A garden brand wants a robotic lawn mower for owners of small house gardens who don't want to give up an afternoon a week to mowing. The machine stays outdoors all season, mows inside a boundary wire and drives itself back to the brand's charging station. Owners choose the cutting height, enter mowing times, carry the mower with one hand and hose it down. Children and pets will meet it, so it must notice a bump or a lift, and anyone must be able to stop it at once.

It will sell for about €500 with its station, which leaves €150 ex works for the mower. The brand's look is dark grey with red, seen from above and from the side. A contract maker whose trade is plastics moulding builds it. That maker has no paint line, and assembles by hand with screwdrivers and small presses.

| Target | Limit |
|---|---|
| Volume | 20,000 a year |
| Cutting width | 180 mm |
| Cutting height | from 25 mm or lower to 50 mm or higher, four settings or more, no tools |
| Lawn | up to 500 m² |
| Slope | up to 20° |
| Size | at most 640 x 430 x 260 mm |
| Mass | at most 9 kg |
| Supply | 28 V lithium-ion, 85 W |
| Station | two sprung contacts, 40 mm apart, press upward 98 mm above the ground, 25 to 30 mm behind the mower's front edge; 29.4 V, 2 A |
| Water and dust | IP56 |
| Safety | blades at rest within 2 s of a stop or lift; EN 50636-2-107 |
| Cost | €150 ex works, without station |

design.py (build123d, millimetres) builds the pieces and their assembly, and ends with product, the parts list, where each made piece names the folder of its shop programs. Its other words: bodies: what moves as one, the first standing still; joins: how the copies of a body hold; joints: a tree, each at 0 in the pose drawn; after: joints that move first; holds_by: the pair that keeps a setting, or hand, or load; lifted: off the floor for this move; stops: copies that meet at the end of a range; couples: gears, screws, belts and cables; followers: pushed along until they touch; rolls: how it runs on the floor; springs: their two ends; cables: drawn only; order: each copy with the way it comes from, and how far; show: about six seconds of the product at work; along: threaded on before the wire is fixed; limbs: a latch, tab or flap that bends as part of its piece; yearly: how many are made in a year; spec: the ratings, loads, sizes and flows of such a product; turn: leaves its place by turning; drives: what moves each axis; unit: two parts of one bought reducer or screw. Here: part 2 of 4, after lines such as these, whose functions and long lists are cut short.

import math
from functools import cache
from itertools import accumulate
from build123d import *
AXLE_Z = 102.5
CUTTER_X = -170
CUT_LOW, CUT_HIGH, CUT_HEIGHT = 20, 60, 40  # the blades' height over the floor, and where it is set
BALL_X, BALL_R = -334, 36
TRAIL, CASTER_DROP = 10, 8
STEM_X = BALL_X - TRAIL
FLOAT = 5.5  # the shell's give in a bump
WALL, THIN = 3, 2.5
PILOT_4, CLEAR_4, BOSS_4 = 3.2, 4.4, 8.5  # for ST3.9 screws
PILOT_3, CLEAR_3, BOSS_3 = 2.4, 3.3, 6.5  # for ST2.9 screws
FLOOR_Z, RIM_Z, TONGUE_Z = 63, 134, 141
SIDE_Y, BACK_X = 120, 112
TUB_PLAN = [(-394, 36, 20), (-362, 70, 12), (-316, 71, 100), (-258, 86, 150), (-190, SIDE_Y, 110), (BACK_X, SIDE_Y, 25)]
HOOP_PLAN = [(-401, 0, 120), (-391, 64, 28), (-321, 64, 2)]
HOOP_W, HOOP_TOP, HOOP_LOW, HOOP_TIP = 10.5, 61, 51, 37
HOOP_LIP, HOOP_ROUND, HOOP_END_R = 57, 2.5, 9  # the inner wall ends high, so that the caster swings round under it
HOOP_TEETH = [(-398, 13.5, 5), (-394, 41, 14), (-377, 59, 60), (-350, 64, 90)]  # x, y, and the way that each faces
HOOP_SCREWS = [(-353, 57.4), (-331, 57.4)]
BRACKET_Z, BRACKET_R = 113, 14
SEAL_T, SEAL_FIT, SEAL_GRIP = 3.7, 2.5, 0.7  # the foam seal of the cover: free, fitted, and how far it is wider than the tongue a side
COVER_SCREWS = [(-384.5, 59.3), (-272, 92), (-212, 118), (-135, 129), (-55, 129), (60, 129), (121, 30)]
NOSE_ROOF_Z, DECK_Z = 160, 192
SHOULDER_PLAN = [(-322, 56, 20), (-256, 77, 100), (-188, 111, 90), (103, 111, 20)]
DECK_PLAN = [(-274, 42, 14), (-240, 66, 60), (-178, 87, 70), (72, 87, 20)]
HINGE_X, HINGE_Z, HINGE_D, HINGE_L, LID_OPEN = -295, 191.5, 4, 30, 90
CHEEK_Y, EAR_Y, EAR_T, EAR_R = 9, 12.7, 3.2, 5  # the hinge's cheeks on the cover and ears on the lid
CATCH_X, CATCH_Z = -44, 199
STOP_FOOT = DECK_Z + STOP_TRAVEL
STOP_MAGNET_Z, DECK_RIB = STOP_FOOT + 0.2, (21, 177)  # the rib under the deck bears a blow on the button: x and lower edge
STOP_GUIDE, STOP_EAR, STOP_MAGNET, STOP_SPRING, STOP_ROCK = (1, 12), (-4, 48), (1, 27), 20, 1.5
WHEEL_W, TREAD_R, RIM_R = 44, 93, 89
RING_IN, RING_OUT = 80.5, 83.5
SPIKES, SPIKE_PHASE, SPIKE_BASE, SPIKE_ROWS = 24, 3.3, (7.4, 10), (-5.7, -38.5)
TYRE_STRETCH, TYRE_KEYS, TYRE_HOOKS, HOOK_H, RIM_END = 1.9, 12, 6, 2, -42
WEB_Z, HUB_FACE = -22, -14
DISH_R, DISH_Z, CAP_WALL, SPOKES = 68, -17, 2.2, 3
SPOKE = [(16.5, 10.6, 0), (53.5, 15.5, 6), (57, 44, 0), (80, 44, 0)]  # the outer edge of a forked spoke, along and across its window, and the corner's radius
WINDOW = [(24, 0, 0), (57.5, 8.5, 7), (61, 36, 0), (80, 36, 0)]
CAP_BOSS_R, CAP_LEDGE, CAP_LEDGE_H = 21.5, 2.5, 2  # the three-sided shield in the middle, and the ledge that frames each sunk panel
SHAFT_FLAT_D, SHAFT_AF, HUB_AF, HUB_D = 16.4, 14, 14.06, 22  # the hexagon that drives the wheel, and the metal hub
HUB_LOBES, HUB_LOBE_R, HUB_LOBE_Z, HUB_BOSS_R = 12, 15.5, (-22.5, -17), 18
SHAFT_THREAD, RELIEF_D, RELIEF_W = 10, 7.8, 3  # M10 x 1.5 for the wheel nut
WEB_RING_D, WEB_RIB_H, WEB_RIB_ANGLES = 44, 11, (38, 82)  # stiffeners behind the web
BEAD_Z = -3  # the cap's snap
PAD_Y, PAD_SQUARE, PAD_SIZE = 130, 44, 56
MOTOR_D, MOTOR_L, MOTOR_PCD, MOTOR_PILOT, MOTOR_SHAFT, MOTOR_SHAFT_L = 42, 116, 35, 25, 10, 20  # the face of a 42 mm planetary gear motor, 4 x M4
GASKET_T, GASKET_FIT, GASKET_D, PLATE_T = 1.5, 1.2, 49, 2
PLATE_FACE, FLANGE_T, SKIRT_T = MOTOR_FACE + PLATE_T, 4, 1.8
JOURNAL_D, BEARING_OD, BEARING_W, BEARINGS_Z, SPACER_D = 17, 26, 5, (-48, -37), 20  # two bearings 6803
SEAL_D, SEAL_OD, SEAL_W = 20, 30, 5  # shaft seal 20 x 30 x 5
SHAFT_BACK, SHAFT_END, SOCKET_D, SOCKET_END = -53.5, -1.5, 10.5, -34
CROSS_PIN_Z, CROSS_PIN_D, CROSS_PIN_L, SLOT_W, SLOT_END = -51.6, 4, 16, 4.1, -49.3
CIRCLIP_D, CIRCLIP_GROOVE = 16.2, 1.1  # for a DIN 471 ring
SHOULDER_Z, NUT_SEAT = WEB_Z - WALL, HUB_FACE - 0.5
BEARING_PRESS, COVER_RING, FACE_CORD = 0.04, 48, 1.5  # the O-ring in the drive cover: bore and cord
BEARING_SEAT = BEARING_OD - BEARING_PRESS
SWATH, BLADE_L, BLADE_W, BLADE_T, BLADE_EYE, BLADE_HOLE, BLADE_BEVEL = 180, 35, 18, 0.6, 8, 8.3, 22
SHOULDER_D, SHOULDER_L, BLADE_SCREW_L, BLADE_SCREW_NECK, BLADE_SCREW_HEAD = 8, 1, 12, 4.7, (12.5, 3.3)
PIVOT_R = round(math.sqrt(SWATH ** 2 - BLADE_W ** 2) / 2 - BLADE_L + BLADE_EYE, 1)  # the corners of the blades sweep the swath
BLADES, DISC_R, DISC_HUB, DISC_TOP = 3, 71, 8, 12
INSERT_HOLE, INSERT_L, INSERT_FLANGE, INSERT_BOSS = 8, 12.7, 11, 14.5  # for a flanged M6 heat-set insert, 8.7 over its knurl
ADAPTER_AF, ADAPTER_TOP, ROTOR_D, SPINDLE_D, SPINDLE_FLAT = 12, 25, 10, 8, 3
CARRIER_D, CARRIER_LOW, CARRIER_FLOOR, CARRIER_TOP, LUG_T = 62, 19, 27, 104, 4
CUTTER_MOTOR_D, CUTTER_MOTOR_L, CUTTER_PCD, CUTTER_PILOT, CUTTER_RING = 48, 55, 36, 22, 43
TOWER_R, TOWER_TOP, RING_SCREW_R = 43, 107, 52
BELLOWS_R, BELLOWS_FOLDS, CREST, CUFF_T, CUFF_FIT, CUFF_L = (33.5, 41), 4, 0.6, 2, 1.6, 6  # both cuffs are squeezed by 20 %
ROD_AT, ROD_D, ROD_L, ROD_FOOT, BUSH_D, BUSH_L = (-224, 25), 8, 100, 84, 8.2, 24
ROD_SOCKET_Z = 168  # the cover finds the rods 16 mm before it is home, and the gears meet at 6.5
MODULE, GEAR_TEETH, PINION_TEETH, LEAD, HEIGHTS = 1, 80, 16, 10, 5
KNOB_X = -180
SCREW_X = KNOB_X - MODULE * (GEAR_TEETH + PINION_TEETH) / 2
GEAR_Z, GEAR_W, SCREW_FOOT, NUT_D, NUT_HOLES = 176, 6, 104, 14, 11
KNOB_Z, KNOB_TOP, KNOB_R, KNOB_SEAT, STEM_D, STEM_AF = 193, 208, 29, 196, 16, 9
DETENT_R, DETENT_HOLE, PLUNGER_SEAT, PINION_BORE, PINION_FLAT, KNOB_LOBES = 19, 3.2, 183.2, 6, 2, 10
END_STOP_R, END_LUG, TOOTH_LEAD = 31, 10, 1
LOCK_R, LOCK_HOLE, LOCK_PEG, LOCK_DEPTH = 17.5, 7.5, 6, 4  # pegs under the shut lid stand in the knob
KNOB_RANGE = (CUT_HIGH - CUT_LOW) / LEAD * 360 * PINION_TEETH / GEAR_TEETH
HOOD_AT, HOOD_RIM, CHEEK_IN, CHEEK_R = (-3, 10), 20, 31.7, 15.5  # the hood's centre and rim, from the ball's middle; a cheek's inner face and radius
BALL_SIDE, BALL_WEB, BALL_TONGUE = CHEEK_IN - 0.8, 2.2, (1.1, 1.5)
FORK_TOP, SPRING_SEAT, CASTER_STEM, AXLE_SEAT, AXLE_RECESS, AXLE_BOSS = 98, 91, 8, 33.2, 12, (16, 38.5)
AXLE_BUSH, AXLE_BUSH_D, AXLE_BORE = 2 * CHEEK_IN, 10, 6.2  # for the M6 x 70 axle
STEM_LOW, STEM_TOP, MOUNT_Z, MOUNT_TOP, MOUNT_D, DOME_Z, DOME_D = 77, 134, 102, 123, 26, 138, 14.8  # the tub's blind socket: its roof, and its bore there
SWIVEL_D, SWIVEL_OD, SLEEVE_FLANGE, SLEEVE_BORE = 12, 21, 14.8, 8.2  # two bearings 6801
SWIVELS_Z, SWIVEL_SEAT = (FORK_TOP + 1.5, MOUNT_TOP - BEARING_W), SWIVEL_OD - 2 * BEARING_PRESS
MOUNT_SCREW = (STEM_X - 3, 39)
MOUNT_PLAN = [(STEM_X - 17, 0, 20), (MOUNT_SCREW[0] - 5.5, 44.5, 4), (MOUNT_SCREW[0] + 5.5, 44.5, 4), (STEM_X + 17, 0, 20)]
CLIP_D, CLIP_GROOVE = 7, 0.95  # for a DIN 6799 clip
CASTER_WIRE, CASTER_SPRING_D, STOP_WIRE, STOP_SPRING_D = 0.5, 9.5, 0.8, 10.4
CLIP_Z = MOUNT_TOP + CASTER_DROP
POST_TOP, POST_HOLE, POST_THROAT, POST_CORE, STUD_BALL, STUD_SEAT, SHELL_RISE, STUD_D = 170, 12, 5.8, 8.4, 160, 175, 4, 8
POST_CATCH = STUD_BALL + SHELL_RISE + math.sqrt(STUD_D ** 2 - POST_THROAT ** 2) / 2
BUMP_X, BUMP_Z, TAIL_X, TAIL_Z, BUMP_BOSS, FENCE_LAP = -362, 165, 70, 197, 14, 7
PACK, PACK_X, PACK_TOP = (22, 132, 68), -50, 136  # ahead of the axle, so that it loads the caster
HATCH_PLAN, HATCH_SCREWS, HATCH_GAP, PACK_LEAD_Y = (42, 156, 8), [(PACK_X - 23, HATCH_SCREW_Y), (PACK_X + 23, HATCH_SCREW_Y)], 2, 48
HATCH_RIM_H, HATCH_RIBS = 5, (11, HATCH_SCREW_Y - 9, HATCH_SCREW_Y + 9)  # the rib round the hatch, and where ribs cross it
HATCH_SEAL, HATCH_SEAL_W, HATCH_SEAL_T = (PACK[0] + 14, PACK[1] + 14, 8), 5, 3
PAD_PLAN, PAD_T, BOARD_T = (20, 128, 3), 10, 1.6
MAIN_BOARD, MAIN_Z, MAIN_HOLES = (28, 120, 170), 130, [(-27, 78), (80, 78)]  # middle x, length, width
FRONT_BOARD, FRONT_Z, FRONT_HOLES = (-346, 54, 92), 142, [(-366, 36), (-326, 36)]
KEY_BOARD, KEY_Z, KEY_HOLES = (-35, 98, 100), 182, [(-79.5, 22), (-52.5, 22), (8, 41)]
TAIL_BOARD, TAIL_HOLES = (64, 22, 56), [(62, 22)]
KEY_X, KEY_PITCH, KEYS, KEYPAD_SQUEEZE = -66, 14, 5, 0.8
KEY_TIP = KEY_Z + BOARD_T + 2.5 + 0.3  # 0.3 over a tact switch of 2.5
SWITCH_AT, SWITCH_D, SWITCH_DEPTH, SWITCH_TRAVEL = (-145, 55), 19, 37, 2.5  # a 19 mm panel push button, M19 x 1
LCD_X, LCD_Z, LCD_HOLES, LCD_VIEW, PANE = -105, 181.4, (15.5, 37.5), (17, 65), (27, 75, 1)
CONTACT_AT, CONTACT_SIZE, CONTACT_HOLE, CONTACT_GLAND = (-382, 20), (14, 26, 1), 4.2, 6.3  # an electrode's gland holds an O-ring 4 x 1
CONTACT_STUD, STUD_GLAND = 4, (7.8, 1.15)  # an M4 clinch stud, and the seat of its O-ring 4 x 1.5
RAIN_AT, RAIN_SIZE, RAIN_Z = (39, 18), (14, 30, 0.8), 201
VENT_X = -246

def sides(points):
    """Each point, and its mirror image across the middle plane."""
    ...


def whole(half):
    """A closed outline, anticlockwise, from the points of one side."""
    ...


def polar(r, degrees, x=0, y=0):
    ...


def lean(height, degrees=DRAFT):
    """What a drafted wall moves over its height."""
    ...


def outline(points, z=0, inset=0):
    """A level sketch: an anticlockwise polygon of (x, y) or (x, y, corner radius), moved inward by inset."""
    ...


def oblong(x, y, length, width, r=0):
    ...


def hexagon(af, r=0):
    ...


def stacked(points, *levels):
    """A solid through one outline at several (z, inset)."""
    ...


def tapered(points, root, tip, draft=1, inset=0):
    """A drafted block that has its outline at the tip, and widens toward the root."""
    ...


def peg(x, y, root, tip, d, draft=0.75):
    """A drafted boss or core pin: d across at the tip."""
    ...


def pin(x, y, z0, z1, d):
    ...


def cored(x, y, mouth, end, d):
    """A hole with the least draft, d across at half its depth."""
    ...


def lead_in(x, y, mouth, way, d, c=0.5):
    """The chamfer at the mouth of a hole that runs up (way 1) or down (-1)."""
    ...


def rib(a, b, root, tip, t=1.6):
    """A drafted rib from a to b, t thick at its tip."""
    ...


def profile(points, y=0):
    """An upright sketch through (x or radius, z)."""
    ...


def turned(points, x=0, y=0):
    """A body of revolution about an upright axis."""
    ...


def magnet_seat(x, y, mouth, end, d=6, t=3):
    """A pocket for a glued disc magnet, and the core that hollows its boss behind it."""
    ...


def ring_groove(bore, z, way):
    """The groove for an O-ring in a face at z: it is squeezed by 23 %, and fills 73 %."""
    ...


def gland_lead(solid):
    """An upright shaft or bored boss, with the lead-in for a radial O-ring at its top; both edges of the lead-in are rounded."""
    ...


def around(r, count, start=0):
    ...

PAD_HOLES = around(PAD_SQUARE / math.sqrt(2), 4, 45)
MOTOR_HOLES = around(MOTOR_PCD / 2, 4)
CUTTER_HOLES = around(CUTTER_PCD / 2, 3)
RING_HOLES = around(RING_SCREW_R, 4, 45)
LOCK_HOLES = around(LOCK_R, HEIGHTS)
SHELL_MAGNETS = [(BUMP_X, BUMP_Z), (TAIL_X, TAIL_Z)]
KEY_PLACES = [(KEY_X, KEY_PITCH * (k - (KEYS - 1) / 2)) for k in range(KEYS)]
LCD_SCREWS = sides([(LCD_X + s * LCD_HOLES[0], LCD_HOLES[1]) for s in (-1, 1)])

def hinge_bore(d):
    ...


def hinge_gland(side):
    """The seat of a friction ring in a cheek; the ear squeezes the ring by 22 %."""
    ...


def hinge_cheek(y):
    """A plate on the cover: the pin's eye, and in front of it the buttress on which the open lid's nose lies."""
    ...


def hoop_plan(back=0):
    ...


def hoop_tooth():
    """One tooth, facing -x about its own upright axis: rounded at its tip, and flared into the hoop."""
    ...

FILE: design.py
def make_front_guard():
    """A toothed hoop round the caster, a channel in section."""
    end, brow = HOOP_PLAN[-1][0], HOOP_TOP - HOOP_ROUND
    with BuildPart() as hoop:
        add(stacked(hoop_plan(), (HOOP_TIP - 1, 1.3), (HOOP_TOP, 0)))
        fillet([edge for edge in hoop.edges().group_by(Axis.Z)[-1] if edge.center().X < end - 5], HOOP_ROUND)
        add(stacked(hoop_plan(30), (HOOP_TIP - 2, HOOP_W - 0.6), (brow, HOOP_W), (HOOP_TOP - 0.8, HOOP_W - 0.1), (HOOP_TOP + 1, HOOP_W - 1.9)), mode=Mode.SUBTRACT)
        add(stacked(hoop_plan(30), (HOOP_TIP - 2, 3.2), (brow, 3.5)) - stacked(hoop_plan(40), (HOOP_LIP, HOOP_W - 2), (HOOP_TOP, HOOP_W - 2.1)), mode=Mode.SUBTRACT)
        teeth = [hoop_tooth().moved(Location((x, y, 0), -math.copysign(way, y))) for x, y, way in sides(HOOP_TEETH)]
        add(stacked(hoop_plan(10), (HOOP_TIP - 2, -1), (HOOP_LOW, -1)).cut(*teeth), mode=Mode.SUBTRACT)
        heel = profile([(end - 20, HOOP_LOW - 1), (end - 0.1, HOOP_LOW - 1), (end + 0.1, HOOP_TOP), (end + 5, HOOP_TOP), (end + 5, HOOP_LOW - 2), (end - 20, HOOP_LOW - 2)], -70)
        extrude(heel.fillet_2d(HOOP_END_R, [heel.vertices().sort_by_distance((end, -70, HOOP_LOW - 1))[0]]), 140, (0, 1, 0), mode=Mode.SUBTRACT)
        add([peg(x, y, HOOP_TOP - 1, FLOOR_Z, 7) for x, y in sides(HOOP_SCREWS)])
        add([pin(x, y, HOOP_LIP - 1, brow, 6) for x, y in sides(HOOP_SCREWS)] + [peg(x, y, brow, FLOOR_Z, CLEAR_3) for x, y in sides(HOOP_SCREWS)], mode=Mode.SUBTRACT)
    return hoop.part


def cover_body(depth, low):
    """The cover as a solid, depth under its outer face."""
    base = stacked(whole(TUB_PLAN), (low, 3.1 + depth - lean(146 - low)), (NOSE_ROOF_Z - 2 - depth * 0.6, 3.1 + depth + lean(10)), (NOSE_ROOF_Z - depth, 5.1 + depth))
    shoulder = [outline(whole(SHOULDER_PLAN), NOSE_ROOF_Z - 3 - depth, depth - 0.4), outline(whole(SHOULDER_PLAN), 166 - depth * 0.4, depth), outline(whole(DECK_PLAN), DECK_Z - depth, depth * 0.4)]
    return base.fuse(Solid.make_loft([face.outer_wire() for face in shoulder], ruled=True))


def make_chassis_cover():
    """Closes the tub on the seal, and carries height adjuster, display, keys, main switch, lid, stop button and rain sensor"""
    plan, under = whole(TUB_PLAN), DECK_Z - THIN
    skirt, roof, top = RIM_Z + 1.5, TONGUE_Z + SEAL_FIT, TONGUE_Z + SEAL_FIT + THIN
    with BuildPart() as cover:
        add(cover_body(0, top - 1))

        # The channel that holds the seal, and its screw ears
        add(stacked(plan, (skirt, -3.1), (top, -2.8)))
        for x, y in sides(COVER_SCREWS):
            wall = min(outline(plan, 0, -1.5).edges(), key=lambda e: e.distance_to((x, y, 0))).closest_points((x, y, 0))[0]
            way = math.degrees(math.atan2(wall.Y - y, wall.X - x))
            reach = math.dist((x, y), (wall.X, wall.Y))
            add(tapered([(-5, -5, 4.9), (reach, -5, 0), (reach, 5, 0), (-5, 5, 4.9)], skirt, RIM_Z + WALL + 0.5, 2).moved(Location((x, y, 0), way)))
            add(peg(x, y, skirt, RIM_Z, BOSS_4, 3))
        add(stacked(plan, (skirt - 1, -0.6), (roof, -0.3)) - stacked(plan, (skirt - 1, WALL + 0.6), (roof, WALL + 0.3)), mode=Mode.SUBTRACT)
        add(cover_body(THIN, skirt - 1), mode=Mode.SUBTRACT)
        with Locations([(x, y, RIM_Z) for x, y in sides(COVER_SCREWS)]):
            Hole(CLEAR_4 / 2, 4)

        # The two drained rings in whose corners the shell's float ends, and the lid's hinge and catch
        ring = [(x, y, BUMP_BOSS / 2) for x, y in around(FLOAT + BUMP_BOSS / 2 / math.cos(math.pi / 8), 8)]
        for x, z in SHELL_MAGNETS:
            fence = tapered(ring, z - 22, z + FENCE_LAP, 1, -2.4) - stacked(ring, (z - 22, lean(22, 0.5)), (z + FENCE_LAP, -lean(FENCE_LAP, 0.5)))
            add(fence.cut(rib(polar(18, 45), polar(18, 225), z + FENCE_LAP + 1, z - 23, 2.6)).moved(Location((x, 0, 0))) - cover_body(THIN / 2, skirt))
        add([hinge_cheek(y) - cover_body(THIN / 2, top) for y in (-CHEEK_Y, CHEEK_Y)])
        add([hinge_bore(HINGE_D - 0.06), *(hinge_gland(side) for side in (-1, 1))], mode=Mode.SUBTRACT)
        add(peg(CATCH_X, 0, under + 1, CATCH_Z, 9.5))
        add(magnet_seat(CATCH_X, 0, CATCH_Z, DECK_Z), mode=Mode.SUBTRACT)

        # Height adjuster: the stem's bearing with its O-ring seat, the detent's boss, the braced end stops, the screw's top bearing, the rods' sockets and the dial's ticks
        low = GEAR_Z + GEAR_W + 0.3
        gland = peg(KNOB_X, 0, under + 1, KNOB_SEAT - 0.2, STEM_D + 7.5) - pin(KNOB_X, 0, KNOB_SEAT - 2.9, KNOB_SEAT, STEM_D + 3.3)
        add([peg(KNOB_X, 0, under + 1, low, STEM_D + 5.5), gland_lead(gland.solid())])
        add(peg(KNOB_X, 0, low, KNOB_SEAT, STEM_D + 0.25, 0.5), mode=Mode.SUBTRACT)
        add([peg(KNOB_X + DETENT_R, 0, under + 1, PLUNGER_SEAT, 9), peg(SCREW_X, 0, under + 1, low + 0.7, 11)])
        add([pin(KNOB_X + DETENT_R, 0, low, under, 5), pin(SCREW_X, 0, low, under, PINION_BORE + 0.2), lead_in(SCREW_X, 0, low + 0.7, 1, PINION_BORE + 0.2, 1)], mode=Mode.SUBTRACT)
        for x, y in sides([ROD_AT]):
            add(peg(x, y, under + 1, ROD_SOCKET_Z, ROD_D + 5.5, 0.5))
            add([peg(x, y, ROD_SOCKET_Z, under, ROD_D, 0.5), lead_in(x, y, ROD_SOCKET_Z, 1, ROD_D + 0.3, 1.6)], mode=Mode.SUBTRACT)
        face = END_LUG / 2 + 0.96
        stop = rib((END_STOP_R - 4, -face), (END_STOP_R + 4, -face), under + 1, low + 0.7, 1.8).rotate(Axis.Z, 180 - KNOB_RANGE / 2)
        brace = Vector(END_STOP_R, -face).rotate(Axis.Z, 180 - KNOB_RANGE / 2)
        add(stop.fuse(stop.mirror(Plane.XZ), rib((brace.X, -brace.Y), (brace.X, brace.Y), under + 1, low + 1, 1.8)).moved(Location((KNOB_X, 0, 0))))
        ticks = [180 + KNOB_RANGE * (k / (HEIGHTS - 1) - 0.5) for k in range(HEIGHTS)]
        add([rib(polar(KNOB_R + 2, a, KNOB_X), polar(KNOB_R + 5 + 1.5 * k, a, KNOB_X), DECK_Z + 1, DECK_Z - 0.5, 1.4) for k, a in enumerate(ticks)], mode=Mode.SUBTRACT)

        # Display, keys, main switch, vent and their boards' bosses
        add([peg(x, y, under + 1, LCD_Z, 4.6) for x, y in LCD_SCREWS] + [peg(x, y, under + 1, KEY_Z + BOARD_T, 6) for x, y in sides(KEY_HOLES + TAIL_HOLES)])
        add([pin(x, y, LCD_Z, under - 1, 1.7) for x, y in LCD_SCREWS] + [pin(x, y, KEY_Z, under + 1, PILOT_3) for x, y in sides(KEY_HOLES + TAIL_HOLES)], mode=Mode.SUBTRACT)
        add([tapered(oblong(LCD_X, 0, *LCD_VIEW, 1), DECK_Z, under, 2), tapered(oblong(LCD_X, 0, PANE[0] + 0.4, PANE[1] + 0.4, 3), DECK_Z + 1, DECK_Z - PANE[2], 2)], mode=Mode.SUBTRACT)
        add([pin(x, y, under - 0.5, DECK_Z + 1, 9.5) for x, y in KEY_PLACES] + [pin(VENT_X, 0, under - 0.5, DECK_Z + 1, 5), pin(*SWITCH_AT, under - 0.5, DECK_Z + 1, SWITCH_D + 0.2)], mode=Mode.SUBTRACT)

        # Stop button's guides, keepers and rib, and the rain sensor's plinth
        add(rib((DECK_RIB[0], -SIDE_Y), (DECK_RIB[0], SIDE_Y), DECK_Z, DECK_RIB[1], 1.5) & cover_body(THIN / 2, top))
        add([peg(x, y, under + 1, DECK_Z + 32, 6.8, 0.5) for x, y in sides([STOP_GUIDE])])
        add([peg(x, y, under - 1, DECK_Z + 30, 3, 0.5) for x, y in sides([STOP_GUIDE])], mode=Mode.SUBTRACT)
        add([peg(x, y, under + 1, z, BOSS_3, 0.5) for x, y in sides([STOP_EAR]) for z in (STOP_FOOT + THIN, under - 3)])
        add([cored(x, y, STOP_FOOT + THIN, under - 1, PILOT_3) for x, y in sides([STOP_EAR])], mode=Mode.SUBTRACT)
        plinth = oblong(RAIN_AT[0], 0, RAIN_SIZE[0] + 8, 2 * RAIN_AT[1] + RAIN_SIZE[1] + 5, 4)
        add(tapered(plinth, under + 1, RAIN_Z, 2))
        add(tapered(plinth, under - 1, RAIN_Z - WALL, 2, THIN), mode=Mode.SUBTRACT)
        add([tapered(oblong(x, y, RAIN_SIZE[0] + 0.3, RAIN_SIZE[1] + 0.3, 2), RAIN_Z + 1, RAIN_Z - 0.6, 3) for x, y in sides([RAIN_AT])], mode=Mode.SUBTRACT)
        add([pin(x, y, under, RAIN_Z, CONTACT_HOLE) for x, y in sides([RAIN_AT])], mode=Mode.SUBTRACT)
    return cover.part


def make_chassis_seal():
    """Closed-cell EPDM foam, drawn free. It is wider than the cover's channel, and stays in it; the tongue squeezes it by a third, with about 30 N a screw."""
    plan, low = whole(TUB_PLAN), TONGUE_Z - (SEAL_T - SEAL_FIT) / 2
    with BuildPart() as seal:
        extrude(outline(plan, low, -SEAL_GRIP), SEAL_T)
        extrude(outline(plan, low, WALL + SEAL_GRIP), SEAL_T, mode=Mode.SUBTRACT)
    return seal.part


def make_battery_hatch():
    """A ribbed plate under the battery bay."""
    plan, top = oblong(PACK_X, 0, *HATCH_PLAN), FLOOR_Z - HATCH_GAP
    with BuildPart() as hatch:
        add(tapered(plan, top, top - THIN, 1))
        add([tapered(oblong(PACK_X, y, 2 * (PACK_X - HATCH_SCREWS[0][0]) + 11, 19.6, 5), top, top - THIN, 1) for _, y in sides(HATCH_SCREWS[:1])])
        add(tapered(plan, top - 1, top - THIN - HATCH_RIM_H, 2, 2.5) - tapered(plan, top - THIN - HATCH_RIM_H - 1, top - 1, 2, 4.3))
        add([rib((PACK_X - HATCH_PLAN[0] / 2 + 3.5, s * y), (PACK_X + HATCH_PLAN[0] / 2 - 3.5, s * y), top - 1, top - THIN - HATCH_RIM_H + 0.5) for y in HATCH_RIBS for s in (-1, 1)])
        fence = oblong(PACK_X, 0, *PAD_PLAN)  # holds the pad, and pilots the hatch in the bay
        land = tapered(oblong(PACK_X, 0, *HATCH_SEAL), top - 1, top + 1.4, 2, HATCH_SEAL_W + 0.1)  # the seal fits round it
        add(tapered(fence, top - 1, top + 5, 2, -1.5).fuse(land) - tapered(fence, top + 6, top - 1, 1))
        add([peg(x, y, top - 1, FLOOR_Z, BOSS_4 - 0.5) for x, y in sides(HATCH_SCREWS)])
        with Locations([(x, y, FLOOR_Z) for x, y in sides(HATCH_SCREWS)]):
            Hole(CLEAR_4 / 2)
    return hatch.part

def make_hatch_seal():
    """Closed-cell EPDM foam, drawn free; it is squeezed by a third."""
    with BuildPart() as seal:
        with BuildSketch():
            RectangleRounded(*HATCH_SEAL)
            offset(amount=-HATCH_SEAL_W, mode=Mode.SUBTRACT)
        extrude(amount=HATCH_SEAL_T)
    return seal.part


def make_battery_pad():
    with BuildPart() as pad:
        with BuildSketch():
            RectangleRounded(*PAD_PLAN)
        extrude(amount=PAD_T)
    return pad.part


def make_shell_post():
    """A rubber column of 80 Shore A: its foot buttons into a bracket, and a ball stud snaps through its throat with about 80 N. The four give the shell about 5 N a mm.
    The stud's collar rests on its head; the ball rises 4 mm before the throat catches it, so that the shell's magnets report a lift."""
    top, catch, neck, throat, core = POST_TOP - BRACKET_Z, POST_CATCH - BRACKET_Z, POST_HOLE / 2, POST_THROAT / 2, POST_CORE / 2
    foot = [(core, -4), (5.6, -4), (neck + 1.6, -1.2), (neck + 1.6, 0), (neck, 0), (neck, WALL)]
    head = [(8.6, top - 1.5), (5, top), (throat + 1, top), (throat, top - 1.2), (throat, catch), (STUD_D / 2 + 0.05, catch - 0.8)]
    with BuildPart() as post:
        revolve(profile([*foot, (9.9, WALL), *head]), Axis.Z)
    return post.part


def make_post_plug():
    """Pushed into the foot of a post, so that its bead can't fold and pull through the bracket."""
    r = POST_CORE / 2 + 0.1
    with BuildPart() as plug:
        revolve(profile([(2.6, -5.5), (5.5, -5.5), (5.4, -4), (r, -4), (r - 0.1, 4), (r - 0.8, 5), (0, 5), (0, 3.4), (2.4, 3.4)]), Axis.Z)
    return plug.part


# Drive wheel


def three(points):
    """An outline in three arms, the first toward +x, from one side of one arm."""
    arm = [(x, -y, r) for x, y, r in points] + points[::-1]
    return [(*tuple(Vector(x, y).rotate(Axis.Z, 120 * k))[:2], r) for k in range(3) for x, y, r in arm]


def window_plan():
    """The opening between the prongs of one spoke."""
    return whole(WINDOW)


def cap_relief(depth):
    """The wheel cap as a solid that is filled in behind, depth under its face."""
    back = DISH_Z - 6 - depth
    dish = turned([(0, back), (0, DISH_Z - depth), (DISH_R + depth * 0.7, DISH_Z - depth), (74 + depth * 0.8, -4 - depth * 0.6), (77 + depth * 0.3, -depth), (RING_IN + 3 + depth, -depth), (RING_IN + 3 + depth, back)])
    star = stacked(three(SPOKE), (DISH_Z - 3, depth - 4), (3, depth + 1.2))
    middle = three([(24, 12, 0)])
    hub = stacked(middle, (DISH_Z - 3, depth - 10), (3, depth + 7))
    ledges = [stacked(plan, (DISH_Z - 2, foot - CAP_LEDGE - 2), (DISH_Z + CAP_LEDGE_H, foot - CAP_LEDGE)) for plan, foot in ((three(SPOKE), -2.9), (middle, -7))] if not depth else []
    crown = turned([(0, back), (0, 1.5 - depth), (CAP_BOSS_R - 1, 1.2 - depth), (CAP_BOSS_R, -0.2 - depth), (57, -7 - depth), (76, -10 - depth), (76, back)])
    return dish.fuse(star.fuse(hub, *ledges) & crown)


def window_cut(depth):
    funnel = stacked(window_plan(), (DISH_Z - 9, 2.2 - depth), (4, -0.9 - depth))
    return (funnel & turned([(0, -30), (DISH_R - 4.5 + depth, -30), (DISH_R + depth * 0.7, DISH_Z), (74 + depth, -4), (74.5 + depth, 6), (0, 6)])).solid()


def cap_windows(depth):
    return [window_cut(depth).rotate(Axis.Z, 360 * k / SPOKES) for k in range(SPOKES)]


def make_wheel_cap():
    """A dish with three forked spokes. The bead round its edge snaps into the wheel body."""
    back, edge = DISH_Z - CAP_WALL, RING_IN - 0.1
    bead = [(edge - 0.3, -5), (edge + 0.55, BEAD_Z - 0.9), (edge + 0.6, BEAD_Z - 0.05), (edge, BEAD_Z - 0.05), (edge, 5)]
    hollow = cap_relief(CAP_WALL) & turned([(0, back - 1), (edge - 1.6, back - 1), (edge - 1.9, 4), (0, 4)])
    with BuildPart() as cap:
        add(cap_relief(0))
        revolve(profile([(0, back), (DISH_R + 2.4, back), (77.4, -5), *bead, (0, 5)]), Axis.Z, mode=Mode.INTERSECT)
        add(hollow.cut(*cap_windows(CAP_WALL)), mode=Mode.SUBTRACT)
        add(cap_windows(0), mode=Mode.SUBTRACT)
        add(tapered(oblong(-RING_IN, 0, 3, 9), 1, -1, 5), mode=Mode.SUBTRACT)  # notch for prying it off
    return cap.part


def tyre_key(end=RIM_END):
    """One of the ribs across the rim that drive the tyre."""
    return tapered(oblong(RIM_R - 0.6, 0, 3, 6, 0.8), end, -9, 0.6)


def hub_blank():
    """The outside of the wheel's hub: a barrel with a ring of lobes, drafted both ways from their middle."""
    (low, high), r = HUB_LOBE_Z, HUB_D / 2
    middle, pitch = (low + high) / 2, 360 / HUB_LOBES
    lobes = [(*polar(reach, pitch * (k + share)), 0.8) for k in range(HUB_LOBES) for reach, share in ((r + 1, -0.3), (HUB_LOBE_R, -0.21), (HUB_LOBE_R, 0.21), (r + 1, 0.3))]
    barrel = turned([(0, SHOULDER_Z), (r, SHOULDER_Z), (r + 0.2, middle), (r, HUB_FACE), (0, HUB_FACE)])
    return barrel.fuse(stacked(lobes, (low, 0.1), (middle, 0), (high, 0.1)))


def make_wheel_hub():
    """Moulded into the wheel body. The nut clamps it on the shaft's shoulder with 20 N m, and its lobes load the plastic with 1.5 MPa at peak torque"""
    with BuildPart() as hub:
        add(hub_blank())
        with BuildSketch(Plane.XY.offset(SHOULDER_Z)):
            RegularPolygon(HUB_AF / 2, 6, major_radius=False, rotation=30)
        extrude(amount=HUB_FACE - SHOULDER_Z, mode=Mode.SUBTRACT)
    return hub.part


def make_wheel_body():
    """Boss, web and rim in one, moulded round the hub; its outer edge is the red ring between tyre and cap."""
    back, face = WEB_Z - WALL, HUB_FACE - 0.8
    boss = [(0, back), (0, face), (HUB_BOSS_R - 1.2, face), (HUB_BOSS_R - 0.2, face - 1), (HUB_BOSS_R, WEB_Z), (72, WEB_Z)]
    groove = [(RING_IN, -7), (RING_IN + 0.6, BEAD_Z - 1.5), (RING_IN + 0.6, BEAD_Z), (RING_IN, BEAD_Z), (RING_IN + 0.05, 0)]
    rim = [(RING_OUT - 0.1, 0), (RING_OUT, -3.5), (RIM_R - 0.4, -3.5), (RIM_R, RIM_END), (RIM_R - 2.4, RIM_END), (RIM_R - 3.2, -6.5)]
    inside = [(RING_OUT + 0.3, -6.5), (RING_OUT - 0.3, -8), (73.6, back)]
    window = stacked(window_plan(), (back - 1, 1.8), (WEB_Z + 1, 1.5)) & peg(0, 0, WEB_Z + 2, back - 2, 2 * (DISH_R - 4), 2)
    with BuildPart() as wheel:
        revolve(profile(boss + groove + rim + inside), Axis.Z)
        with PolarLocations(0, TYRE_KEYS):
            add(tyre_key())
        with PolarLocations(0, SPOKES):
            add([rib(polar(WEB_RING_D / 2, a), polar(72, a), back + 1, back - WEB_RIB_H) for a in WEB_RIB_ANGLES])
        add(peg(0, 0, back + 1, back - WEB_RIB_H - 0.5, WEB_RING_D + 2) - peg(0, 0, back - WEB_RIB_H - 1, back + 2, WEB_RING_D - 2))
        with PolarLocations(0, SPOKES):
            add(window, mode=Mode.SUBTRACT)
        add(hub_blank(), mode=Mode.SUBTRACT)
    return wheel.part


def spike(z):
    """One stud of the tread, its middle at z."""
    stud = stacked(oblong(0, 0, *SPIKE_BASE), (TREAD_R - 1, 0), (TREAD_R + 5, 0.5), (AXLE_Z, 2))
    return stud.moved(Location(Plane((0, 0, z), x_dir=(0, 1, 0), z_dir=(1, 0, 0))))


def make_tyre():
    """Two staggered rows of studs. A lip lies before the rim, and hooks snap behind it. Its bore is drawn free, 2 % under the rim."""
    bore, lip = RIM_R - TYRE_STRETCH, RING_OUT + 0.1
    hook = profile([(bore + 1, -WHEEL_W), (bore - 0.5, -WHEEL_W), (bore - HOOK_H, RIM_END - 0.8), (bore - HOOK_H, RIM_END), (bore + 1, RIM_END)], -3)
    with BuildPart() as tyre:
        revolve(profile([(lip, -3.5), (lip, 0), (TREAD_R - 0.6, 0), (TREAD_R, -0.6), (TREAD_R, -WHEEL_W), (bore, -WHEEL_W), (bore - 0.4, -3.5)]), Axis.Z)
        with PolarLocations(0, TYRE_KEYS):
            add(tyre_key(-WHEEL_W), mode=Mode.SUBTRACT)
        with PolarLocations(0, TYRE_HOOKS, 180 / TYRE_KEYS):
            add(Solid.extrude(hook, (0, 6, 0)))
        for row, z in enumerate(SPIKE_ROWS):
            with PolarLocations(0, SPIKES, SPIKE_PHASE + row * 180 / SPIKES):
                add(spike(z))
    return tyre.part


def make_wheel_shaft():
    """From the inside out: the slotted socket that the gear motor's pin drives, the circlip's groove, the journal for both bearings, the seal's track, the hexagon, and the thread.
    The socket clears the motor's shaft by 0.25 all round."""
    track, journal, seat, thread, bore = (d / 2 for d in (SEAL_D, JOURNAL_D, SHAFT_FLAT_D, SHAFT_THREAD, SOCKET_D))
    clip, step = BEARINGS_Z[0], BEARINGS_Z[1] + BEARING_W
    socket = [(0, SOCKET_END + 3), (bore, SOCKET_END), (bore, SHAFT_BACK + 0.5), (bore + 0.5, SHAFT_BACK)]
    groove = [(journal, clip - CIRCLIP_GROOVE), (CIRCLIP_D / 2, clip - CIRCLIP_GROOVE), (CIRCLIP_D / 2, clip), (journal, clip)]
    inner = [(journal - 0.5, SHAFT_BACK), (journal, SHAFT_BACK + 0.5), *groove, (journal, step), (track - 0.5, step), (track, step + 1.4), (track, SHOULDER_Z)]
    relief = [(RELIEF_D / 2, NUT_SEAT), (RELIEF_D / 2, NUT_SEAT + RELIEF_W), (thread, NUT_SEAT + RELIEF_W)]
    outer = [(seat, SHOULDER_Z), (seat, NUT_SEAT - 0.5), (seat - 0.5, NUT_SEAT), *relief, (thread, SHAFT_END - 1), (thread - 1, SHAFT_END), (0, SHAFT_END)]
    with BuildPart() as shaft:
        revolve(profile(socket + inner + outer), Axis.Z)
        with BuildSketch(Plane.XY.offset(SHOULDER_Z)):
            Circle(track)
            RegularPolygon(SHAFT_AF / 2, 6, major_radius=False, rotation=30, mode=Mode.SUBTRACT)
        extrude(amount=HUB_FACE - SHOULDER_Z, mode=Mode.SUBTRACT)
        with BuildSketch(Plane.XY.offset(SHAFT_BACK)):
            Rectangle(SEAL_D, SLOT_W)
        extrude(amount=SLOT_END - SHAFT_BACK, mode=Mode.SUBTRACT)
    return shaft.part


def make_motor_washer():
    """Lies on the gear motor's face, round its pilot, and on the tub's four bosses."""
    with BuildPart() as washer:
        with BuildSketch():
            RectangleRounded(PAD_SIZE, PAD_SIZE, 6)
            Circle(MOTOR_PILOT / 2 + 0.05, mode=Mode.SUBTRACT)
            with Locations(PAD_HOLES + MOTOR_HOLES):
                Circle(CLEAR_4 / 2, mode=Mode.SUBTRACT)
        extrude(amount=PLATE_T)
    return washer.part


def make_motor_seal():
    """A flat ring round the gearbox, drawn free; the washer squeezes it by 20 % on the tub, and no screw clamps through it."""
    return tube(GASKET_D, MOTOR_D, GASKET_T)


def make_bearing_spacer():
    """Between the inner rings: it takes the force when the shaft is pressed in."""
    return tube(SPACER_D, JOURNAL_D + 0.2, BEARINGS_Z[1] - BEARINGS_Z[0] - BEARING_W)


def make_drive_cover():
    """Carries the wheel on two bearings, one on each side of its web, so that the gearbox takes torque only. Its skirt centres it on the motor washer."""
    z, r, end, (inner, outer) = PLATE_FACE, BEARING_SEAT / 2, SHOULDER_Z - 0.5, BEARINGS_Z
    step, seal, plate = end - SEAL_W - 0.5, SEAL_OD / 2, oblong(0, 0, PAD_SIZE, PAD_SIZE, 6)
    screw_room = [(0, z), (22.6, z), (22.4, z + 3.8), (r + 0.6, inner - 0.6)]
    seats = [(r, inner), (r, inner + BEARING_W), (r - 1.3, inner + BEARING_W), (r - 1.2, outer), (r, outer), (r, step - 0.4), (r + 0.4, step)]
    seal_seat = [(seal - 0.05, step), (seal + 0.05, end - 0.5), (seal + 0.5, end), (0, end)]
    with BuildPart() as cover:
        add(stacked(plate, (z - 1.5, -SKIRT_T - 0.2), (z + FLANGE_T, -SKIRT_T)))
        add(stacked(plate, (z - 1.5, -0.6), (z - 1, -0.1), (z, -0.07)), mode=Mode.SUBTRACT)
        revolve(profile([(0, z + 1), (25.6, z + 1), (25.4, z + 6.3), (seal + 2.3, inner + 2.5), (seal + 2.1, end), (0, end)]), Axis.Z)
        revolve(profile(screw_room + seats + seal_seat), Axis.Z, mode=Mode.SUBTRACT)
        add(ring_groove(COVER_RING, z, 1), mode=Mode.SUBTRACT)
        with Locations([(x, y, z) for x, y in PAD_HOLES]):
            Hole(CLEAR_4 / 2, FLANGE_T)
    return cover.part


# Caster


def make_caster_half():
    """About the axle: z outward from the ball's middle. Two are welded at their rims and hubs into a closed ball that turns on the bush.
    Half of the rim has a tongue, and the other half a step for the tongue of its twin."""
    bore, hub, inner, (wide, high) = AXLE_BUSH_D + 0.25, AXLE_BUSH_D + 5, BALL_R - THIN, BALL_TONGUE
    with BuildPart() as half:
        Sphere(BALL_R)
        add(pin(0, 0, 0, BALL_SIDE, 2 * BALL_R + 2), mode=Mode.INTERSECT)
        add(Solid.make_sphere(BALL_R - THIN) & pin(0, 0, -1, BALL_SIDE - BALL_WEB, 2 * BALL_R), mode=Mode.SUBTRACT)
        add(peg(0, 0, BALL_SIDE - 1, 0, hub, 0.5))
        add([rib(polar(hub / 2 - 1, a), polar(BALL_R, a), BALL_SIDE - 1, 1, 1.2) & Solid.make_sphere(BALL_R - 1) for a in range(0, 360, 60)])
        revolve(profile([(inner + 0.1, 0), (inner + 0.2, -high), (inner + wide - 0.3, -high), (inner + wide, 0)]).rotate(Axis.Z, 10), Axis.Z, 160)
        revolve(profile([(inner - 0.2, 0), (inner + wide, 0), (inner + wide - 0.05, high + 0.1), (inner - 0.2, high + 0.1)]).rotate(Axis.Z, 188), Axis.Z, 164, mode=Mode.SUBTRACT)
        add([peg(0, 0, -1, BALL_SIDE, bore, 0.5), lead_in(0, 0, BALL_SIDE, -1, bore)], mode=Mode.SUBTRACT)
    return half.part


def hood_room():
    """What the fork leaves free for the ball: the hollow of the hood, and all between the cheeks below its rim."""
    up = Vector(HOOD_AT[0], 0, HOOD_AT[1])
    below = Solid.make_cylinder(2 * BALL_R, 2 * BALL_R, Plane(up.normalized() * HOOD_RIM, z_dir=-up))
    slot = Solid.extrude(Face(Wire.make_polygon([(-80, s * (CHEEK_IN - lean(z, 0.5)), z) for s, z in ((-1, -80), (1, -80), (1, 80), (-1, 80))])), (160, 0, 0))
    return below.fuse(Solid.make_sphere(BALL_R - THIN, Plane(up, z_dir=up))) & slot


def make_caster_fork():
    """A hood over the ball, about the axle. Its two cheeks complete the ball's sides and have a collar round each end of the axle; its boss takes the stem and the spring."""
    low, seat, top = STEM_LOW - BALL_R, SPRING_SEAT - BALL_R, FORK_TOP - BALL_R
    up, r = Vector(HOOD_AT[0], 0, HOOD_AT[1]), BALL_R
    with BuildPart() as fork:
        with BuildSketch(Plane((0, 0, 0), x_dir=up, z_dir=(0, 1, 0))):
            with Locations((up.length / 2, 0)):
                SlotCenterToCenter(up.length, 2 * r)
            Rectangle(4 * r, 2 * r, align=(Align.CENTER, Align.MAX), mode=Mode.SUBTRACT)
        revolve(axis=Axis((0, 0, 0), up))
        add(hood_room(), mode=Mode.SUBTRACT)
        with BuildSketch(Plane((0, 0, 0), x_dir=up, z_dir=(0, 1, 0))):
            with Locations((HOOD_RIM, 0)):
                Rectangle(2 * r, 2 * r, align=(Align.MAX, Align.CENTER))
                SlotCenterToCenter(2 * HOOD_RIM, 2 * CHEEK_R, mode=Mode.SUBTRACT)
        extrude(amount=r, both=True, mode=Mode.SUBTRACT)
        rim = fork.edges().filter_by(GeomType.CIRCLE).filter_by(lambda edge: abs(edge.arc_center.dot(up.normalized()) - HOOD_RIM) < 0.01)
        fillet(rim.group_by(SortBy.RADIUS)[-1], 0.8)
        add([peg(0, 0, AXLE_SEAT, AXLE_BOSS[1], AXLE_BOSS[0], 3).rotate(Axis.X, turn) for turn in (90, -90)])
        add(turned([(0, low - THIN), (6.8, low - THIN), (7.4, seat - 9), (7.4, top), (0, top)], -TRAIL))
        add([pin(-TRAIL, 0, low, top, CASTER_STEM - 0.06), peg(-TRAIL, 0, top, seat, CASTER_SPRING_D + 0.7), lead_in(-TRAIL, 0, seat, -1, CASTER_STEM - 0.3, 0.3)], mode=Mode.SUBTRACT)
        seats = [pin(0, 0, -r, r, AXLE_BORE), peg(0, 0, r + 3, AXLE_SEAT, AXLE_RECESS, 2), tapered(hexagon(10.15), -r - 3, -AXLE_SEAT, 0.5)]  # for the axle, its head and its nut
        add([seat.rotate(Axis.X, 90) for seat in seats], mode=Mode.SUBTRACT)
    return fork.part


def make_axle_bush():
    """Clamped between the fork's cheeks; the ball turns on it."""
    with BuildPart() as bush:
        Cylinder(AXLE_BUSH_D / 2, AXLE_BUSH)
        Hole(AXLE_BORE / 2)
    return bush.part


def make_caster_mount():
    """Holds the swivel's two ball bearings. It stands in the tub's blind socket, and two screws from below free the whole caster."""
    (low, high), seat, r = SWIVELS_Z, SWIVEL_SEAT / 2, MOUNT_D / 2
    outside = [(r + 0.1, low), (r + 0.2, MOUNT_Z), (r, MOUNT_TOP - 0.6), (r - 0.6, MOUNT_TOP)]
    bore = [(seat + 0.4, MOUNT_TOP), (seat, MOUNT_TOP - 0.4), (seat, high), (seat - 1.05, high), (seat - 0.9, low + BEARING_W), (seat, low + BEARING_W), (seat, low + 0.4), (seat + 0.4, low)]
    with BuildPart() as mount:
        add(tapered(whole(MOUNT_PLAN), MOUNT_Z, MOUNT_Z + WALL) - pin(STEM_X, 0, low, MOUNT_TOP, MOUNT_D - 2))
        add(turned(outside + bore, STEM_X))
        with Locations([(x, y, MOUNT_Z) for x, y in sides([MOUNT_SCREW])]):
            Hole(CLEAR_4 / 2, WALL)
    return mount.part


def make_swivel_sleeve():
    """Pressed into both bearings. It turns with the fork, which bears on its flange, and the stem slides in it; its bore is drawn free, and closes in the bearings."""
    r, bore, seat = SWIVEL_D / 2 + BEARING_PRESS, SLEEVE_BORE / 2, SWIVELS_Z[0]
    outside = [(SLEEVE_FLANGE / 2, FORK_TOP), (SLEEVE_FLANGE / 2, seat), (r, seat), (r, MOUNT_TOP - 0.5), (r - 0.5, MOUNT_TOP)]
    with BuildPart() as sleeve:
        revolve(profile([*outside, (bore, MOUNT_TOP), (bore, FORK_TOP)]), Axis.Z)
    return sleeve.part


def make_caster_stem():
    """Its knurled foot is pressed into the fork; a clip in its groove ends the caster's drop."""
    with BuildPart() as stem:
        Cylinder(CASTER_STEM / 2, STEM_TOP - STEM_LOW, align=(Align.CENTER, Align.CENTER, Align.MIN))
        chamfer(stem.edges().filter_by(GeomType.CIRCLE), 0.5)
        with BuildSketch(Plane.XY.offset(CLIP_Z - STEM_LOW)):
            Circle(CASTER_STEM)
            Circle(CLIP_D / 2, mode=Mode.SUBTRACT)
        extrude(amount=CLIP_GROOVE, mode=Mode.SUBTRACT)
    return stem.part


# Cutter


def d_shaft(d, flat, z0, z1):
    return pin(0, 0, z0, z1, d) - Solid.make_box(d, d, z1 - z0, Plane((flat, -d / 2, z0)))


def make_blade():
    """About its pivot; both long edges are ground."""
    bevel = BLADE_T / math.tan(math.radians(BLADE_BEVEL))
    with BuildPart() as blade:
        with BuildSketch(Plane.YZ.offset(-BLADE_EYE)):
            Polygon((-BLADE_W / 2, 0), (BLADE_W / 2, 0), (BLADE_W / 2 - bevel, BLADE_T), (bevel - BLADE_W / 2, BLADE_T), align=None)
        extrude(amount=BLADE_L)
        Hole(BLADE_HOLE / 2)
    return blade.part


def blade_screw_section(shank, relief):
    """Radius and z from the tip to the crown; the origin lies under the head."""
    (head, height), neck, r = BLADE_SCREW_HEAD, relief / 2, shank / 2
    thread = [(0, -BLADE_SCREW_L), (2.3, -BLADE_SCREW_L), (r, 0.6 - BLADE_SCREW_L), (r, -SHOULDER_L - 1.4), (neck, -SHOULDER_L - 1.3), (neck, -SHOULDER_L)]
    return [*thread, (SHOULDER_D / 2, -SHOULDER_L), (SHOULDER_D / 2, 0), (head / 2, 0), (head / 2, 1), (head / 2 - 1, 2.4), (3, height), (0, height)]


def make_blade_screw():
    """M6 x 12. Its shoulder clamps on the insert, and leaves the blade free to swing."""
    with BuildPart() as screw:
        revolve(profile(blade_screw_section(6, BLADE_SCREW_NECK)), Axis.Z)
        with BuildSketch(Plane.XY.offset(BLADE_SCREW_HEAD[1])):
            RegularPolygon(2, 6, major_radius=False)
        extrude(amount=-2.2, mode=Mode.SUBTRACT)
    return screw.part


def make_blade_disc():
    """A ribbed dish, driven by the adapter's hexagon. The blades' inserts are melted into its bosses from above, so that their flanges hold them."""
    low = SHOULDER_L - 0.2
    rim = [(DISC_R - 1, low), (DISC_R, low + 1.5), (DISC_R + 0.2, DISC_TOP), (DISC_R - 2.1, DISC_TOP), (DISC_R - 2.3, low + WALL)]
    with BuildPart() as disc:
        revolve(profile([(0, DISC_HUB), (16, DISC_HUB), (29, low), *rim, (30, low + WALL), (17, DISC_HUB + WALL), (0, DISC_HUB + WALL)]), Axis.Z)
        with PolarLocations(PIVOT_R, BLADES):
            add(peg(0, 0, low + 1, DISC_TOP, INSERT_BOSS))
        with PolarLocations(0, 2 * BLADES):
            add(rib((26, 0), (DISC_R - 1, 0), low + 2.5, DISC_TOP - 2.5, 1.8))
        with PolarLocations(PIVOT_R, BLADES):
            add([peg(0, 0, DISC_TOP, low, INSERT_HOLE, 0.5), lead_in(0, 0, DISC_TOP, -1, INSERT_HOLE + 0.2, 0.3)], mode=Mode.SUBTRACT)
        with BuildSketch(Plane.XY.offset(DISC_HUB)):
            RegularPolygon((ADAPTER_AF + 0.15) / 2, 6, major_radius=False)
        extrude(amount=WALL, mode=Mode.SUBTRACT)
    return disc.part


def make_disc_adapter():
    """Sits on the flat of the motor's shaft, against its shoulder. The washer draws the disc tight, and then seats on the hexagon."""
    seat = DISC_HUB + WALL
    with BuildPart() as adapter:
        revolve(profile([(0, seat), (15, seat), (14.9, seat + THIN), (8, seat + THIN), (7, seat + THIN + 1), (6.7, ADAPTER_TOP), (0, ADAPTER_TOP)]), Axis.Z)
        add(tapered(hexagon(ADAPTER_AF - 0.1, 0.5), seat, DISC_HUB + 0.1))
        add(d_shaft(SPINDLE_D + 0.04, SPINDLE_FLAT + 0.02, DISC_HUB, ADAPTER_TOP), mode=Mode.SUBTRACT)
    return adapter.part


def carrier_r(z):
    """The outside of the carrier's cup at that level."""
    return CARRIER_D / 2 - lean(CARRIER_TOP - z, 1)


def make_motor_carrier():
    """A cup for the motor. Its yoke slides on the two rods with long bushes, and carries the lead nut between them. An O-ring round the screws seals the motor's face."""
    arm, pilot, low, floor = SCREW_X - CUTTER_X, CUTTER_PILOT / 2 + 0.1, CARRIER_LOW + CUFF_FIT, CARRIER_FLOOR + WALL
    rods, foot = sides([(ROD_AT[0] - CUTTER_X, ROD_AT[1])]), CARRIER_TOP - BUSH_L
    outside = [(0, low), (carrier_r(low), low), (CARRIER_D / 2, CARRIER_TOP), (0, CARRIER_TOP)]
    yoke = [(arm - 10, ROD_AT[1] + 7, 12), (-14, ROD_AT[1] + 1.5, 0)]
    with BuildPart() as carrier:
        revolve(profile(outside), Axis.Z)
        add(tapered(whole(yoke), CARRIER_TOP, CARRIER_TOP - LUG_T))
        add([peg(x, y, CARRIER_TOP, foot, BUSH_D + 5) for x, y in rods] + [rib(at, (0, at[1] / 2), CARRIER_TOP, CARRIER_TOP - 10, 2.2) for at in rods])
        add([peg(0, 0, CARRIER_TOP, floor, 2 * (carrier_r(floor) - 2.7), 1), peg(0, 0, low, CARRIER_FLOOR, 2 * (carrier_r(low) - 2.6), 1), pin(0, 0, CARRIER_FLOOR, floor, 2 * pilot)], mode=Mode.SUBTRACT)
        add([core for x, y in rods for core in (pin(x, y, foot, CARRIER_TOP, BUSH_D), lead_in(x, y, foot, 1, BUSH_D, 0.6))], mode=Mode.SUBTRACT)
        with Locations((arm, 0, CARRIER_TOP)):
            Hole(NUT_D / 2 + 0.1, LUG_T)
            with GridLocations(0, 2 * NUT_HOLES, 1, 2):
                Hole(1.6, LUG_T)
        with Locations([(x, y, CARRIER_FLOOR) for x, y in CUTTER_HOLES]):
            Hole(CLEAR_4 / 2, WALL)
        add(ring_groove(CUTTER_RING, floor, -1), mode=Mode.SUBTRACT)
    return carrier.part


def make_cutter_cover():
    """Closes the carrier from below, and clamps the bellows to it; its bosses set the squeeze. Its collar makes a labyrinth with the adapter's neck."""
    low, r = CARRIER_LOW - THIN, carrier_r(CARRIER_LOW)
    plate = [(7.8, low), (r + 0.3, low), (r + 0.5, CARRIER_LOW)]
    spigot = [(r - 2.7, CARRIER_LOW), (r - 2.8, CARRIER_LOW + 4.5), (r - 3.2, CARRIER_LOW + 5), (r - 4.2, CARRIER_LOW + 5), (r - 4.3, CARRIER_LOW)]
    collar = [(9.6, CARRIER_LOW), (9.5, CARRIER_LOW + 5), (7.6, CARRIER_LOW + 5)]
    with BuildPart() as cover:
        revolve(profile(plate + spigot + collar), Axis.Z)
        with Locations(CUTTER_HOLES):
            add(peg(0, 0, low + 1, CARRIER_FLOOR, 12.4))
            add(peg(0, 0, low, CARRIER_FLOOR - THIN, 8.6), mode=Mode.SUBTRACT)
            Hole(CLEAR_4 / 2)
    return cover.part


def bellows_section():
    """The bellows' outside from the lower cuff up, and its inside from the upper cuff down."""
    over, r, (inner, outer) = (CUFF_T - CUFF_FIT) / 2, carrier_r(CARRIER_LOW), BELLOWS_R
    low, top, cuff = CUT_HEIGHT + CARRIER_LOW - over, TOWER_TOP - CUFF_L - 1, TOWER_R + over
    flanks = 2 * BELLOWS_FOLDS - 1
    folds = [((outer if k % 2 else inner), low + 1 + (top - low - 1) * k / flanks + way * CREST / 2) for k in range(1, flanks) for way in (-1, 1)]
    outside = [(r - 2.6, low), (inner, low), *((x + 0.9, z) for x, z in folds), (cuff - 1, top - 0.6), (cuff, top + 1), (cuff, TOWER_TOP), (TOWER_R + WALL, TOWER_TOP), (TOWER_R + WALL, TOWER_TOP + CUFF_FIT)]
    inside = [(cuff - CUFF_T, TOWER_TOP + CUFF_FIT), (cuff - CUFF_T, top + 0.4), *((x - 0.9, z) for x, z in folds[::-1]), (inner - 0.4, low + 1.4), (r + 1, low + CUFF_T), (r - 2.6, low + CUFF_T)]
    return outside, inside


def make_cutter_bellows():
    """Seals the tub against the blade chamber over the whole travel; drawn at the middle height, with its cuffs free."""
    outside, inside = bellows_section()
    with BuildPart() as bellows:
        revolve(profile(outside + inside), Axis.Z)
    return bellows.part


def make_bellows_ring():
    """Its spigot presses the bellows' upper cuff into the tower."""
    z, r = TOWER_TOP + CUFF_FIT, TOWER_R - CUFF_FIT
    with BuildPart() as ring:
        revolve(profile([(r - 2, z + THIN), (r - 1.9, z - CUFF_L), (r - 0.7, z - CUFF_L), (r - 0.04, z - CUFF_L + 1.2), (r, z), (TOWER_R + 4.1, z), (TOWER_R + 4, z + THIN)]), Axis.Z)
        with PolarLocations(RING_SCREW_R, len(RING_HOLES), 45):
            add(tapered(oblong(-2, 0, 12, 9, 4), z, z + THIN, 2))
        with Locations([(x, y, z) for x, y in RING_HOLES]):
            Hole(CLEAR_3 / 2)
    return ring.part


# Height adjuster


def gear_outline(teeth, z, phase=0):
    """Involute teeth of 20 degrees, thinned for backlash."""
    pitch, edges = MODULE * teeth / 2, []
    base, tip, root = pitch * math.cos(math.radians(20)), pitch + MODULE, pitch - 1.25 * MODULE

    def half(r):
        angle = math.acos(min(base / r, 1))
        return math.degrees((math.pi * MODULE / 4 - 0.05) / pitch + math.tan(math.radians(20)) - math.radians(20) - math.tan(angle) + angle)

    start = max(base, root)
    radii = [start, (start + tip) / 2, tip]
    for k in range(teeth):
        mid = phase + 360 * k / teeth
        rise, fall = ([(*polar(r, mid + way * half(r)), z) for r in radii[::-way]] for way in (-1, 1))
        feet = [(*polar(root, mid + half(root)), z), (*polar(root, mid + 360 / teeth - half(root)), z), (*polar(start, mid + 360 / teeth - half(start)), z)]
        gap = [fall[-1], *feet] if root < base else feet[:2]
        edges += [Edge.make_three_point_arc(*rise), Edge.make_line(rise[-1], fall[0]), Edge.make_three_point_arc(*fall), *(Edge.make_line(a, b) for a, b in zip(gap, gap[1:]))]
    return Face(Wire(edges))


def tooth_lead(teeth, z, way):
    """What bevels the ends of the teeth that meet first when the cover comes down."""
    tip = MODULE * (teeth / 2 + 1)
    return turned([(tip - 2 * MODULE, z), (tip + 2 * MODULE, z), (tip + 2 * MODULE, z + 2 * way * TOOTH_LEAD)])

def make_height_gear():
    """Its stem runs up through the deck to the knob. The ball plunger drops into one hole for each height, and the lug meets the deck's end stops."""
    top = GEAR_Z + GEAR_W
    with BuildPart() as gear:
        extrude(gear_outline(GEAR_TEETH, GEAR_Z), GEAR_W)
        add(tooth_lead(GEAR_TEETH, GEAR_Z, 1), mode=Mode.SUBTRACT)
        add(peg(0, 0, GEAR_Z, top - THIN, MODULE * GEAR_TEETH - 7.5, 2), mode=Mode.SUBTRACT)
        add([gland_lead(peg(0, 0, top, KNOB_SEAT, STEM_D, 0.5)), tapered(hexagon(STEM_AF, 0.5), KNOB_SEAT, KNOB_TOP - WALL - 0.1, 0.5)])
        add(rib((-END_STOP_R, -END_LUG / 2), (-END_STOP_R, END_LUG / 2), top - 1, top + 4.5, 1.8))
        add([peg(0, 0, GEAR_Z, KNOB_SEAT - 4, STEM_D - 5), cored(0, 0, KNOB_TOP, KNOB_SEAT - 1.5, PILOT_4)], mode=Mode.SUBTRACT)
        with Locations((0, 0, top)), PolarLocations(DETENT_R, HEIGHTS):
            Hole(DETENT_HOLE / 2, GEAR_W)
    return gear.part


def make_height_pinion():
    """Sits on the flat at the top of the lead screw."""
    with BuildPart() as pinion:
        extrude(gear_outline(PINION_TEETH, GEAR_Z - 1, 180 / PINION_TEETH), GEAR_W + 1.5)
        add(tooth_lead(PINION_TEETH, GEAR_Z + GEAR_W + 0.5, -1), mode=Mode.SUBTRACT)
        add(d_shaft(PINION_BORE + 0.05, PINION_FLAT + 0.03, GEAR_Z - 1, GEAR_Z + GEAR_W + 1), mode=Mode.SUBTRACT)
    return pinion.part


def make_height_knob():
    """A lobed cap on the gear's hexagon, with a hole for each of the lid's pegs; the ring under it keeps the O-ring in its seat."""
    lobes = [(*polar(KNOB_R + 1 - 5 * (k % 2), 180 * k / KNOB_LOBES), 4 + 3 * (k % 2)) for k in range(2 * KNOB_LOBES)]
    with BuildPart() as knob:
        add(stacked(lobes, (KNOB_Z, 0), (KNOB_TOP - 1, 0.5), (KNOB_TOP, 1.5)))
        add(stacked(lobes, (KNOB_Z, 2), (KNOB_TOP - WALL, 2.4)), mode=Mode.SUBTRACT)
        add(peg(0, 0, KNOB_TOP - 1, KNOB_SEAT, STEM_AF + 5))
        add(peg(0, 0, KNOB_TOP - 1, KNOB_SEAT, STEM_D + 5.5) - peg(0, 0, KNOB_SEAT - 1, KNOB_TOP, STEM_D + 1.2))
        add(tapered(hexagon(STEM_AF + 0.15), KNOB_SEAT, KNOB_TOP - WALL, 0.5), mode=Mode.SUBTRACT)
        with Locations((0, 0, KNOB_TOP)):
            Hole(CLEAR_4 / 2, WALL)
            with Locations(LOCK_HOLES):
                Hole(LOCK_HOLE / 2, WALL)
        add(tapered([(4 - KNOB_R, 0, 0), (-14, -3.5, 0), (-14, 3.5, 0)], KNOB_TOP - 0.5, KNOB_TOP + 0.7, 5))  # pointer
    return knob.part


# Boards, keys, contacts and springs


def bare_board(size, holes):
    x, length, width = size
    with BuildPart() as board:
        with BuildSketch():
            with Locations((x, 0)):
                RectangleRounded(length, width, 3)
            with Locations(sides(holes)):
                Circle(1.6, mode=Mode.SUBTRACT)
        extrude(amount=BOARD_T)
    return board.part


def make_main_board():
    return bare_board(MAIN_BOARD, MAIN_HOLES)


def make_front_board():
    return bare_board(FRONT_BOARD, FRONT_HOLES)


def make_key_board():
    return bare_board(KEY_BOARD, KEY_HOLES)


def make_tail_board():
    return bare_board(TAIL_BOARD, TAIL_HOLES)


def make_keypad():
    """A silicone mat, drawn free: the key board squeezes its frame against the deck by 12 %."""
    low, top, plan = KEY_Z + BOARD_T - KEYPAD_SQUEEZE, DECK_Z - THIN, oblong(KEY_X, 0, 18, KEY_PITCH * KEYS + 6, 3)
    with BuildPart() as keypad:
        extrude(outline(plan, low), top - low)
        extrude(outline(plan, low, 2), top - low - 1, mode=Mode.SUBTRACT)
        with Locations([(x, y, 0) for x, y in KEY_PLACES]):
            add(turned([(0, KEY_TIP), (1.8, KEY_TIP), (1.8, top - 0.5), (4.4, top - 0.5), (4.3, DECK_Z + 1.2), (3.6, DECK_Z + 1.8), (0, DECK_Z + 1.8)]))
    return keypad.part


def make_display_pane():
    with BuildPart() as pane:
        with BuildSketch():
            RectangleRounded(*PANE[:2], 3)
        extrude(amount=PANE[2])
    return pane.part


def contact_plate(length, width, thickness, hole):
    with BuildPart() as plate:
        with BuildSketch():
            RectangleRounded(length, width, 2)
            Circle(hole / 2, mode=Mode.SUBTRACT)
        extrude(amount=thickness)
    return plate.part


def make_charging_contact():
    """Its stud is clinched in, and the terminal lies between two nuts: no joint of the charging current depends on the plastic."""
    return contact_plate(*CONTACT_SIZE, CONTACT_STUD)


def make_rain_electrode():
    """The screw's head seats on it, and squeezes the O-ring in its hole against the housing by 20 %."""
    return contact_plate(*RAIN_SIZE, CONTACT_GLAND)


def tube(outer, inner, length):
    with BuildPart() as ring:
        with BuildSketch():
            Circle(outer / 2)
            Circle(inner / 2, mode=Mode.SUBTRACT)
        extrude(amount=length)
    return ring.part


def make_stop_spring():
    return tube(STOP_SPRING_D, STOP_SPRING_D - 2 * STOP_WIRE, STOP_SPRING)


def make_caster_spring():
    """1.4 N."""
    return tube(CASTER_SPRING_D, CASTER_SPRING_D - 2 * CASTER_WIRE, FORK_TOP - SPRING_SEAT)


# Bought parts


def screw(d, length, head_d, head_h, crown, socket, point=0):
    """The origin lies under the head; crown is the head's diameter at its top."""
    r, tip = d / 2, [(d * 0.1, -length), (d / 2, point - length)] if point else [(d * 0.4, -length), (d / 2, d * 0.1 - length)]
    with BuildPart() as part:
        shoulder = head_h * (0.9 if crown > 0.85 * head_d else 0.3)
        revolve(profile([(0, -length), *tip, (r, 0), (head_d / 2, 0), (head_d / 2, shoulder), ((head_d * 0.6 + crown * 0.4) / 2, (shoulder + 2 * head_h) / 3), (crown / 2, head_h), (0, head_h)]), Axis.Z)
        extrude(outline(hexagon(socket), head_h / 2), head_h, mode=Mode.SUBTRACT)
    return part.part


def tapping_screw(d, length):
    """Its six-lobed recess is drawn as a hexagon"""
    return screw(d, length, 1.9 * d, 0.83 * d, 1.25 * d, 0.75 * d, 0.8 * d)


def nut(d, af, height, collar=0):
    with BuildPart() as part:
        extrude(outline(hexagon(af)), height)
        if collar:
            add(pin(0, 0, height, height + collar, af * 0.94))
        Hole(d / 2, 20)
    return part.part


def flange_nut():
    """DIN 6927 M10."""
    with BuildPart() as part:
        revolve(profile([(0, 0), (10.9, 0), (10.9, 1.5), (7.5, 3), (7.4, 10), (6.3, 11.4), (0, 11.4)]), Axis.Z)
        extrude(outline(hexagon(15), 1), 8.5)
        Hole(SHAFT_THREAD / 2, 20)
    return part.part


def o_ring(bore, cord):
    return Solid.make_torus((bore + cord) / 2, cord / 2)
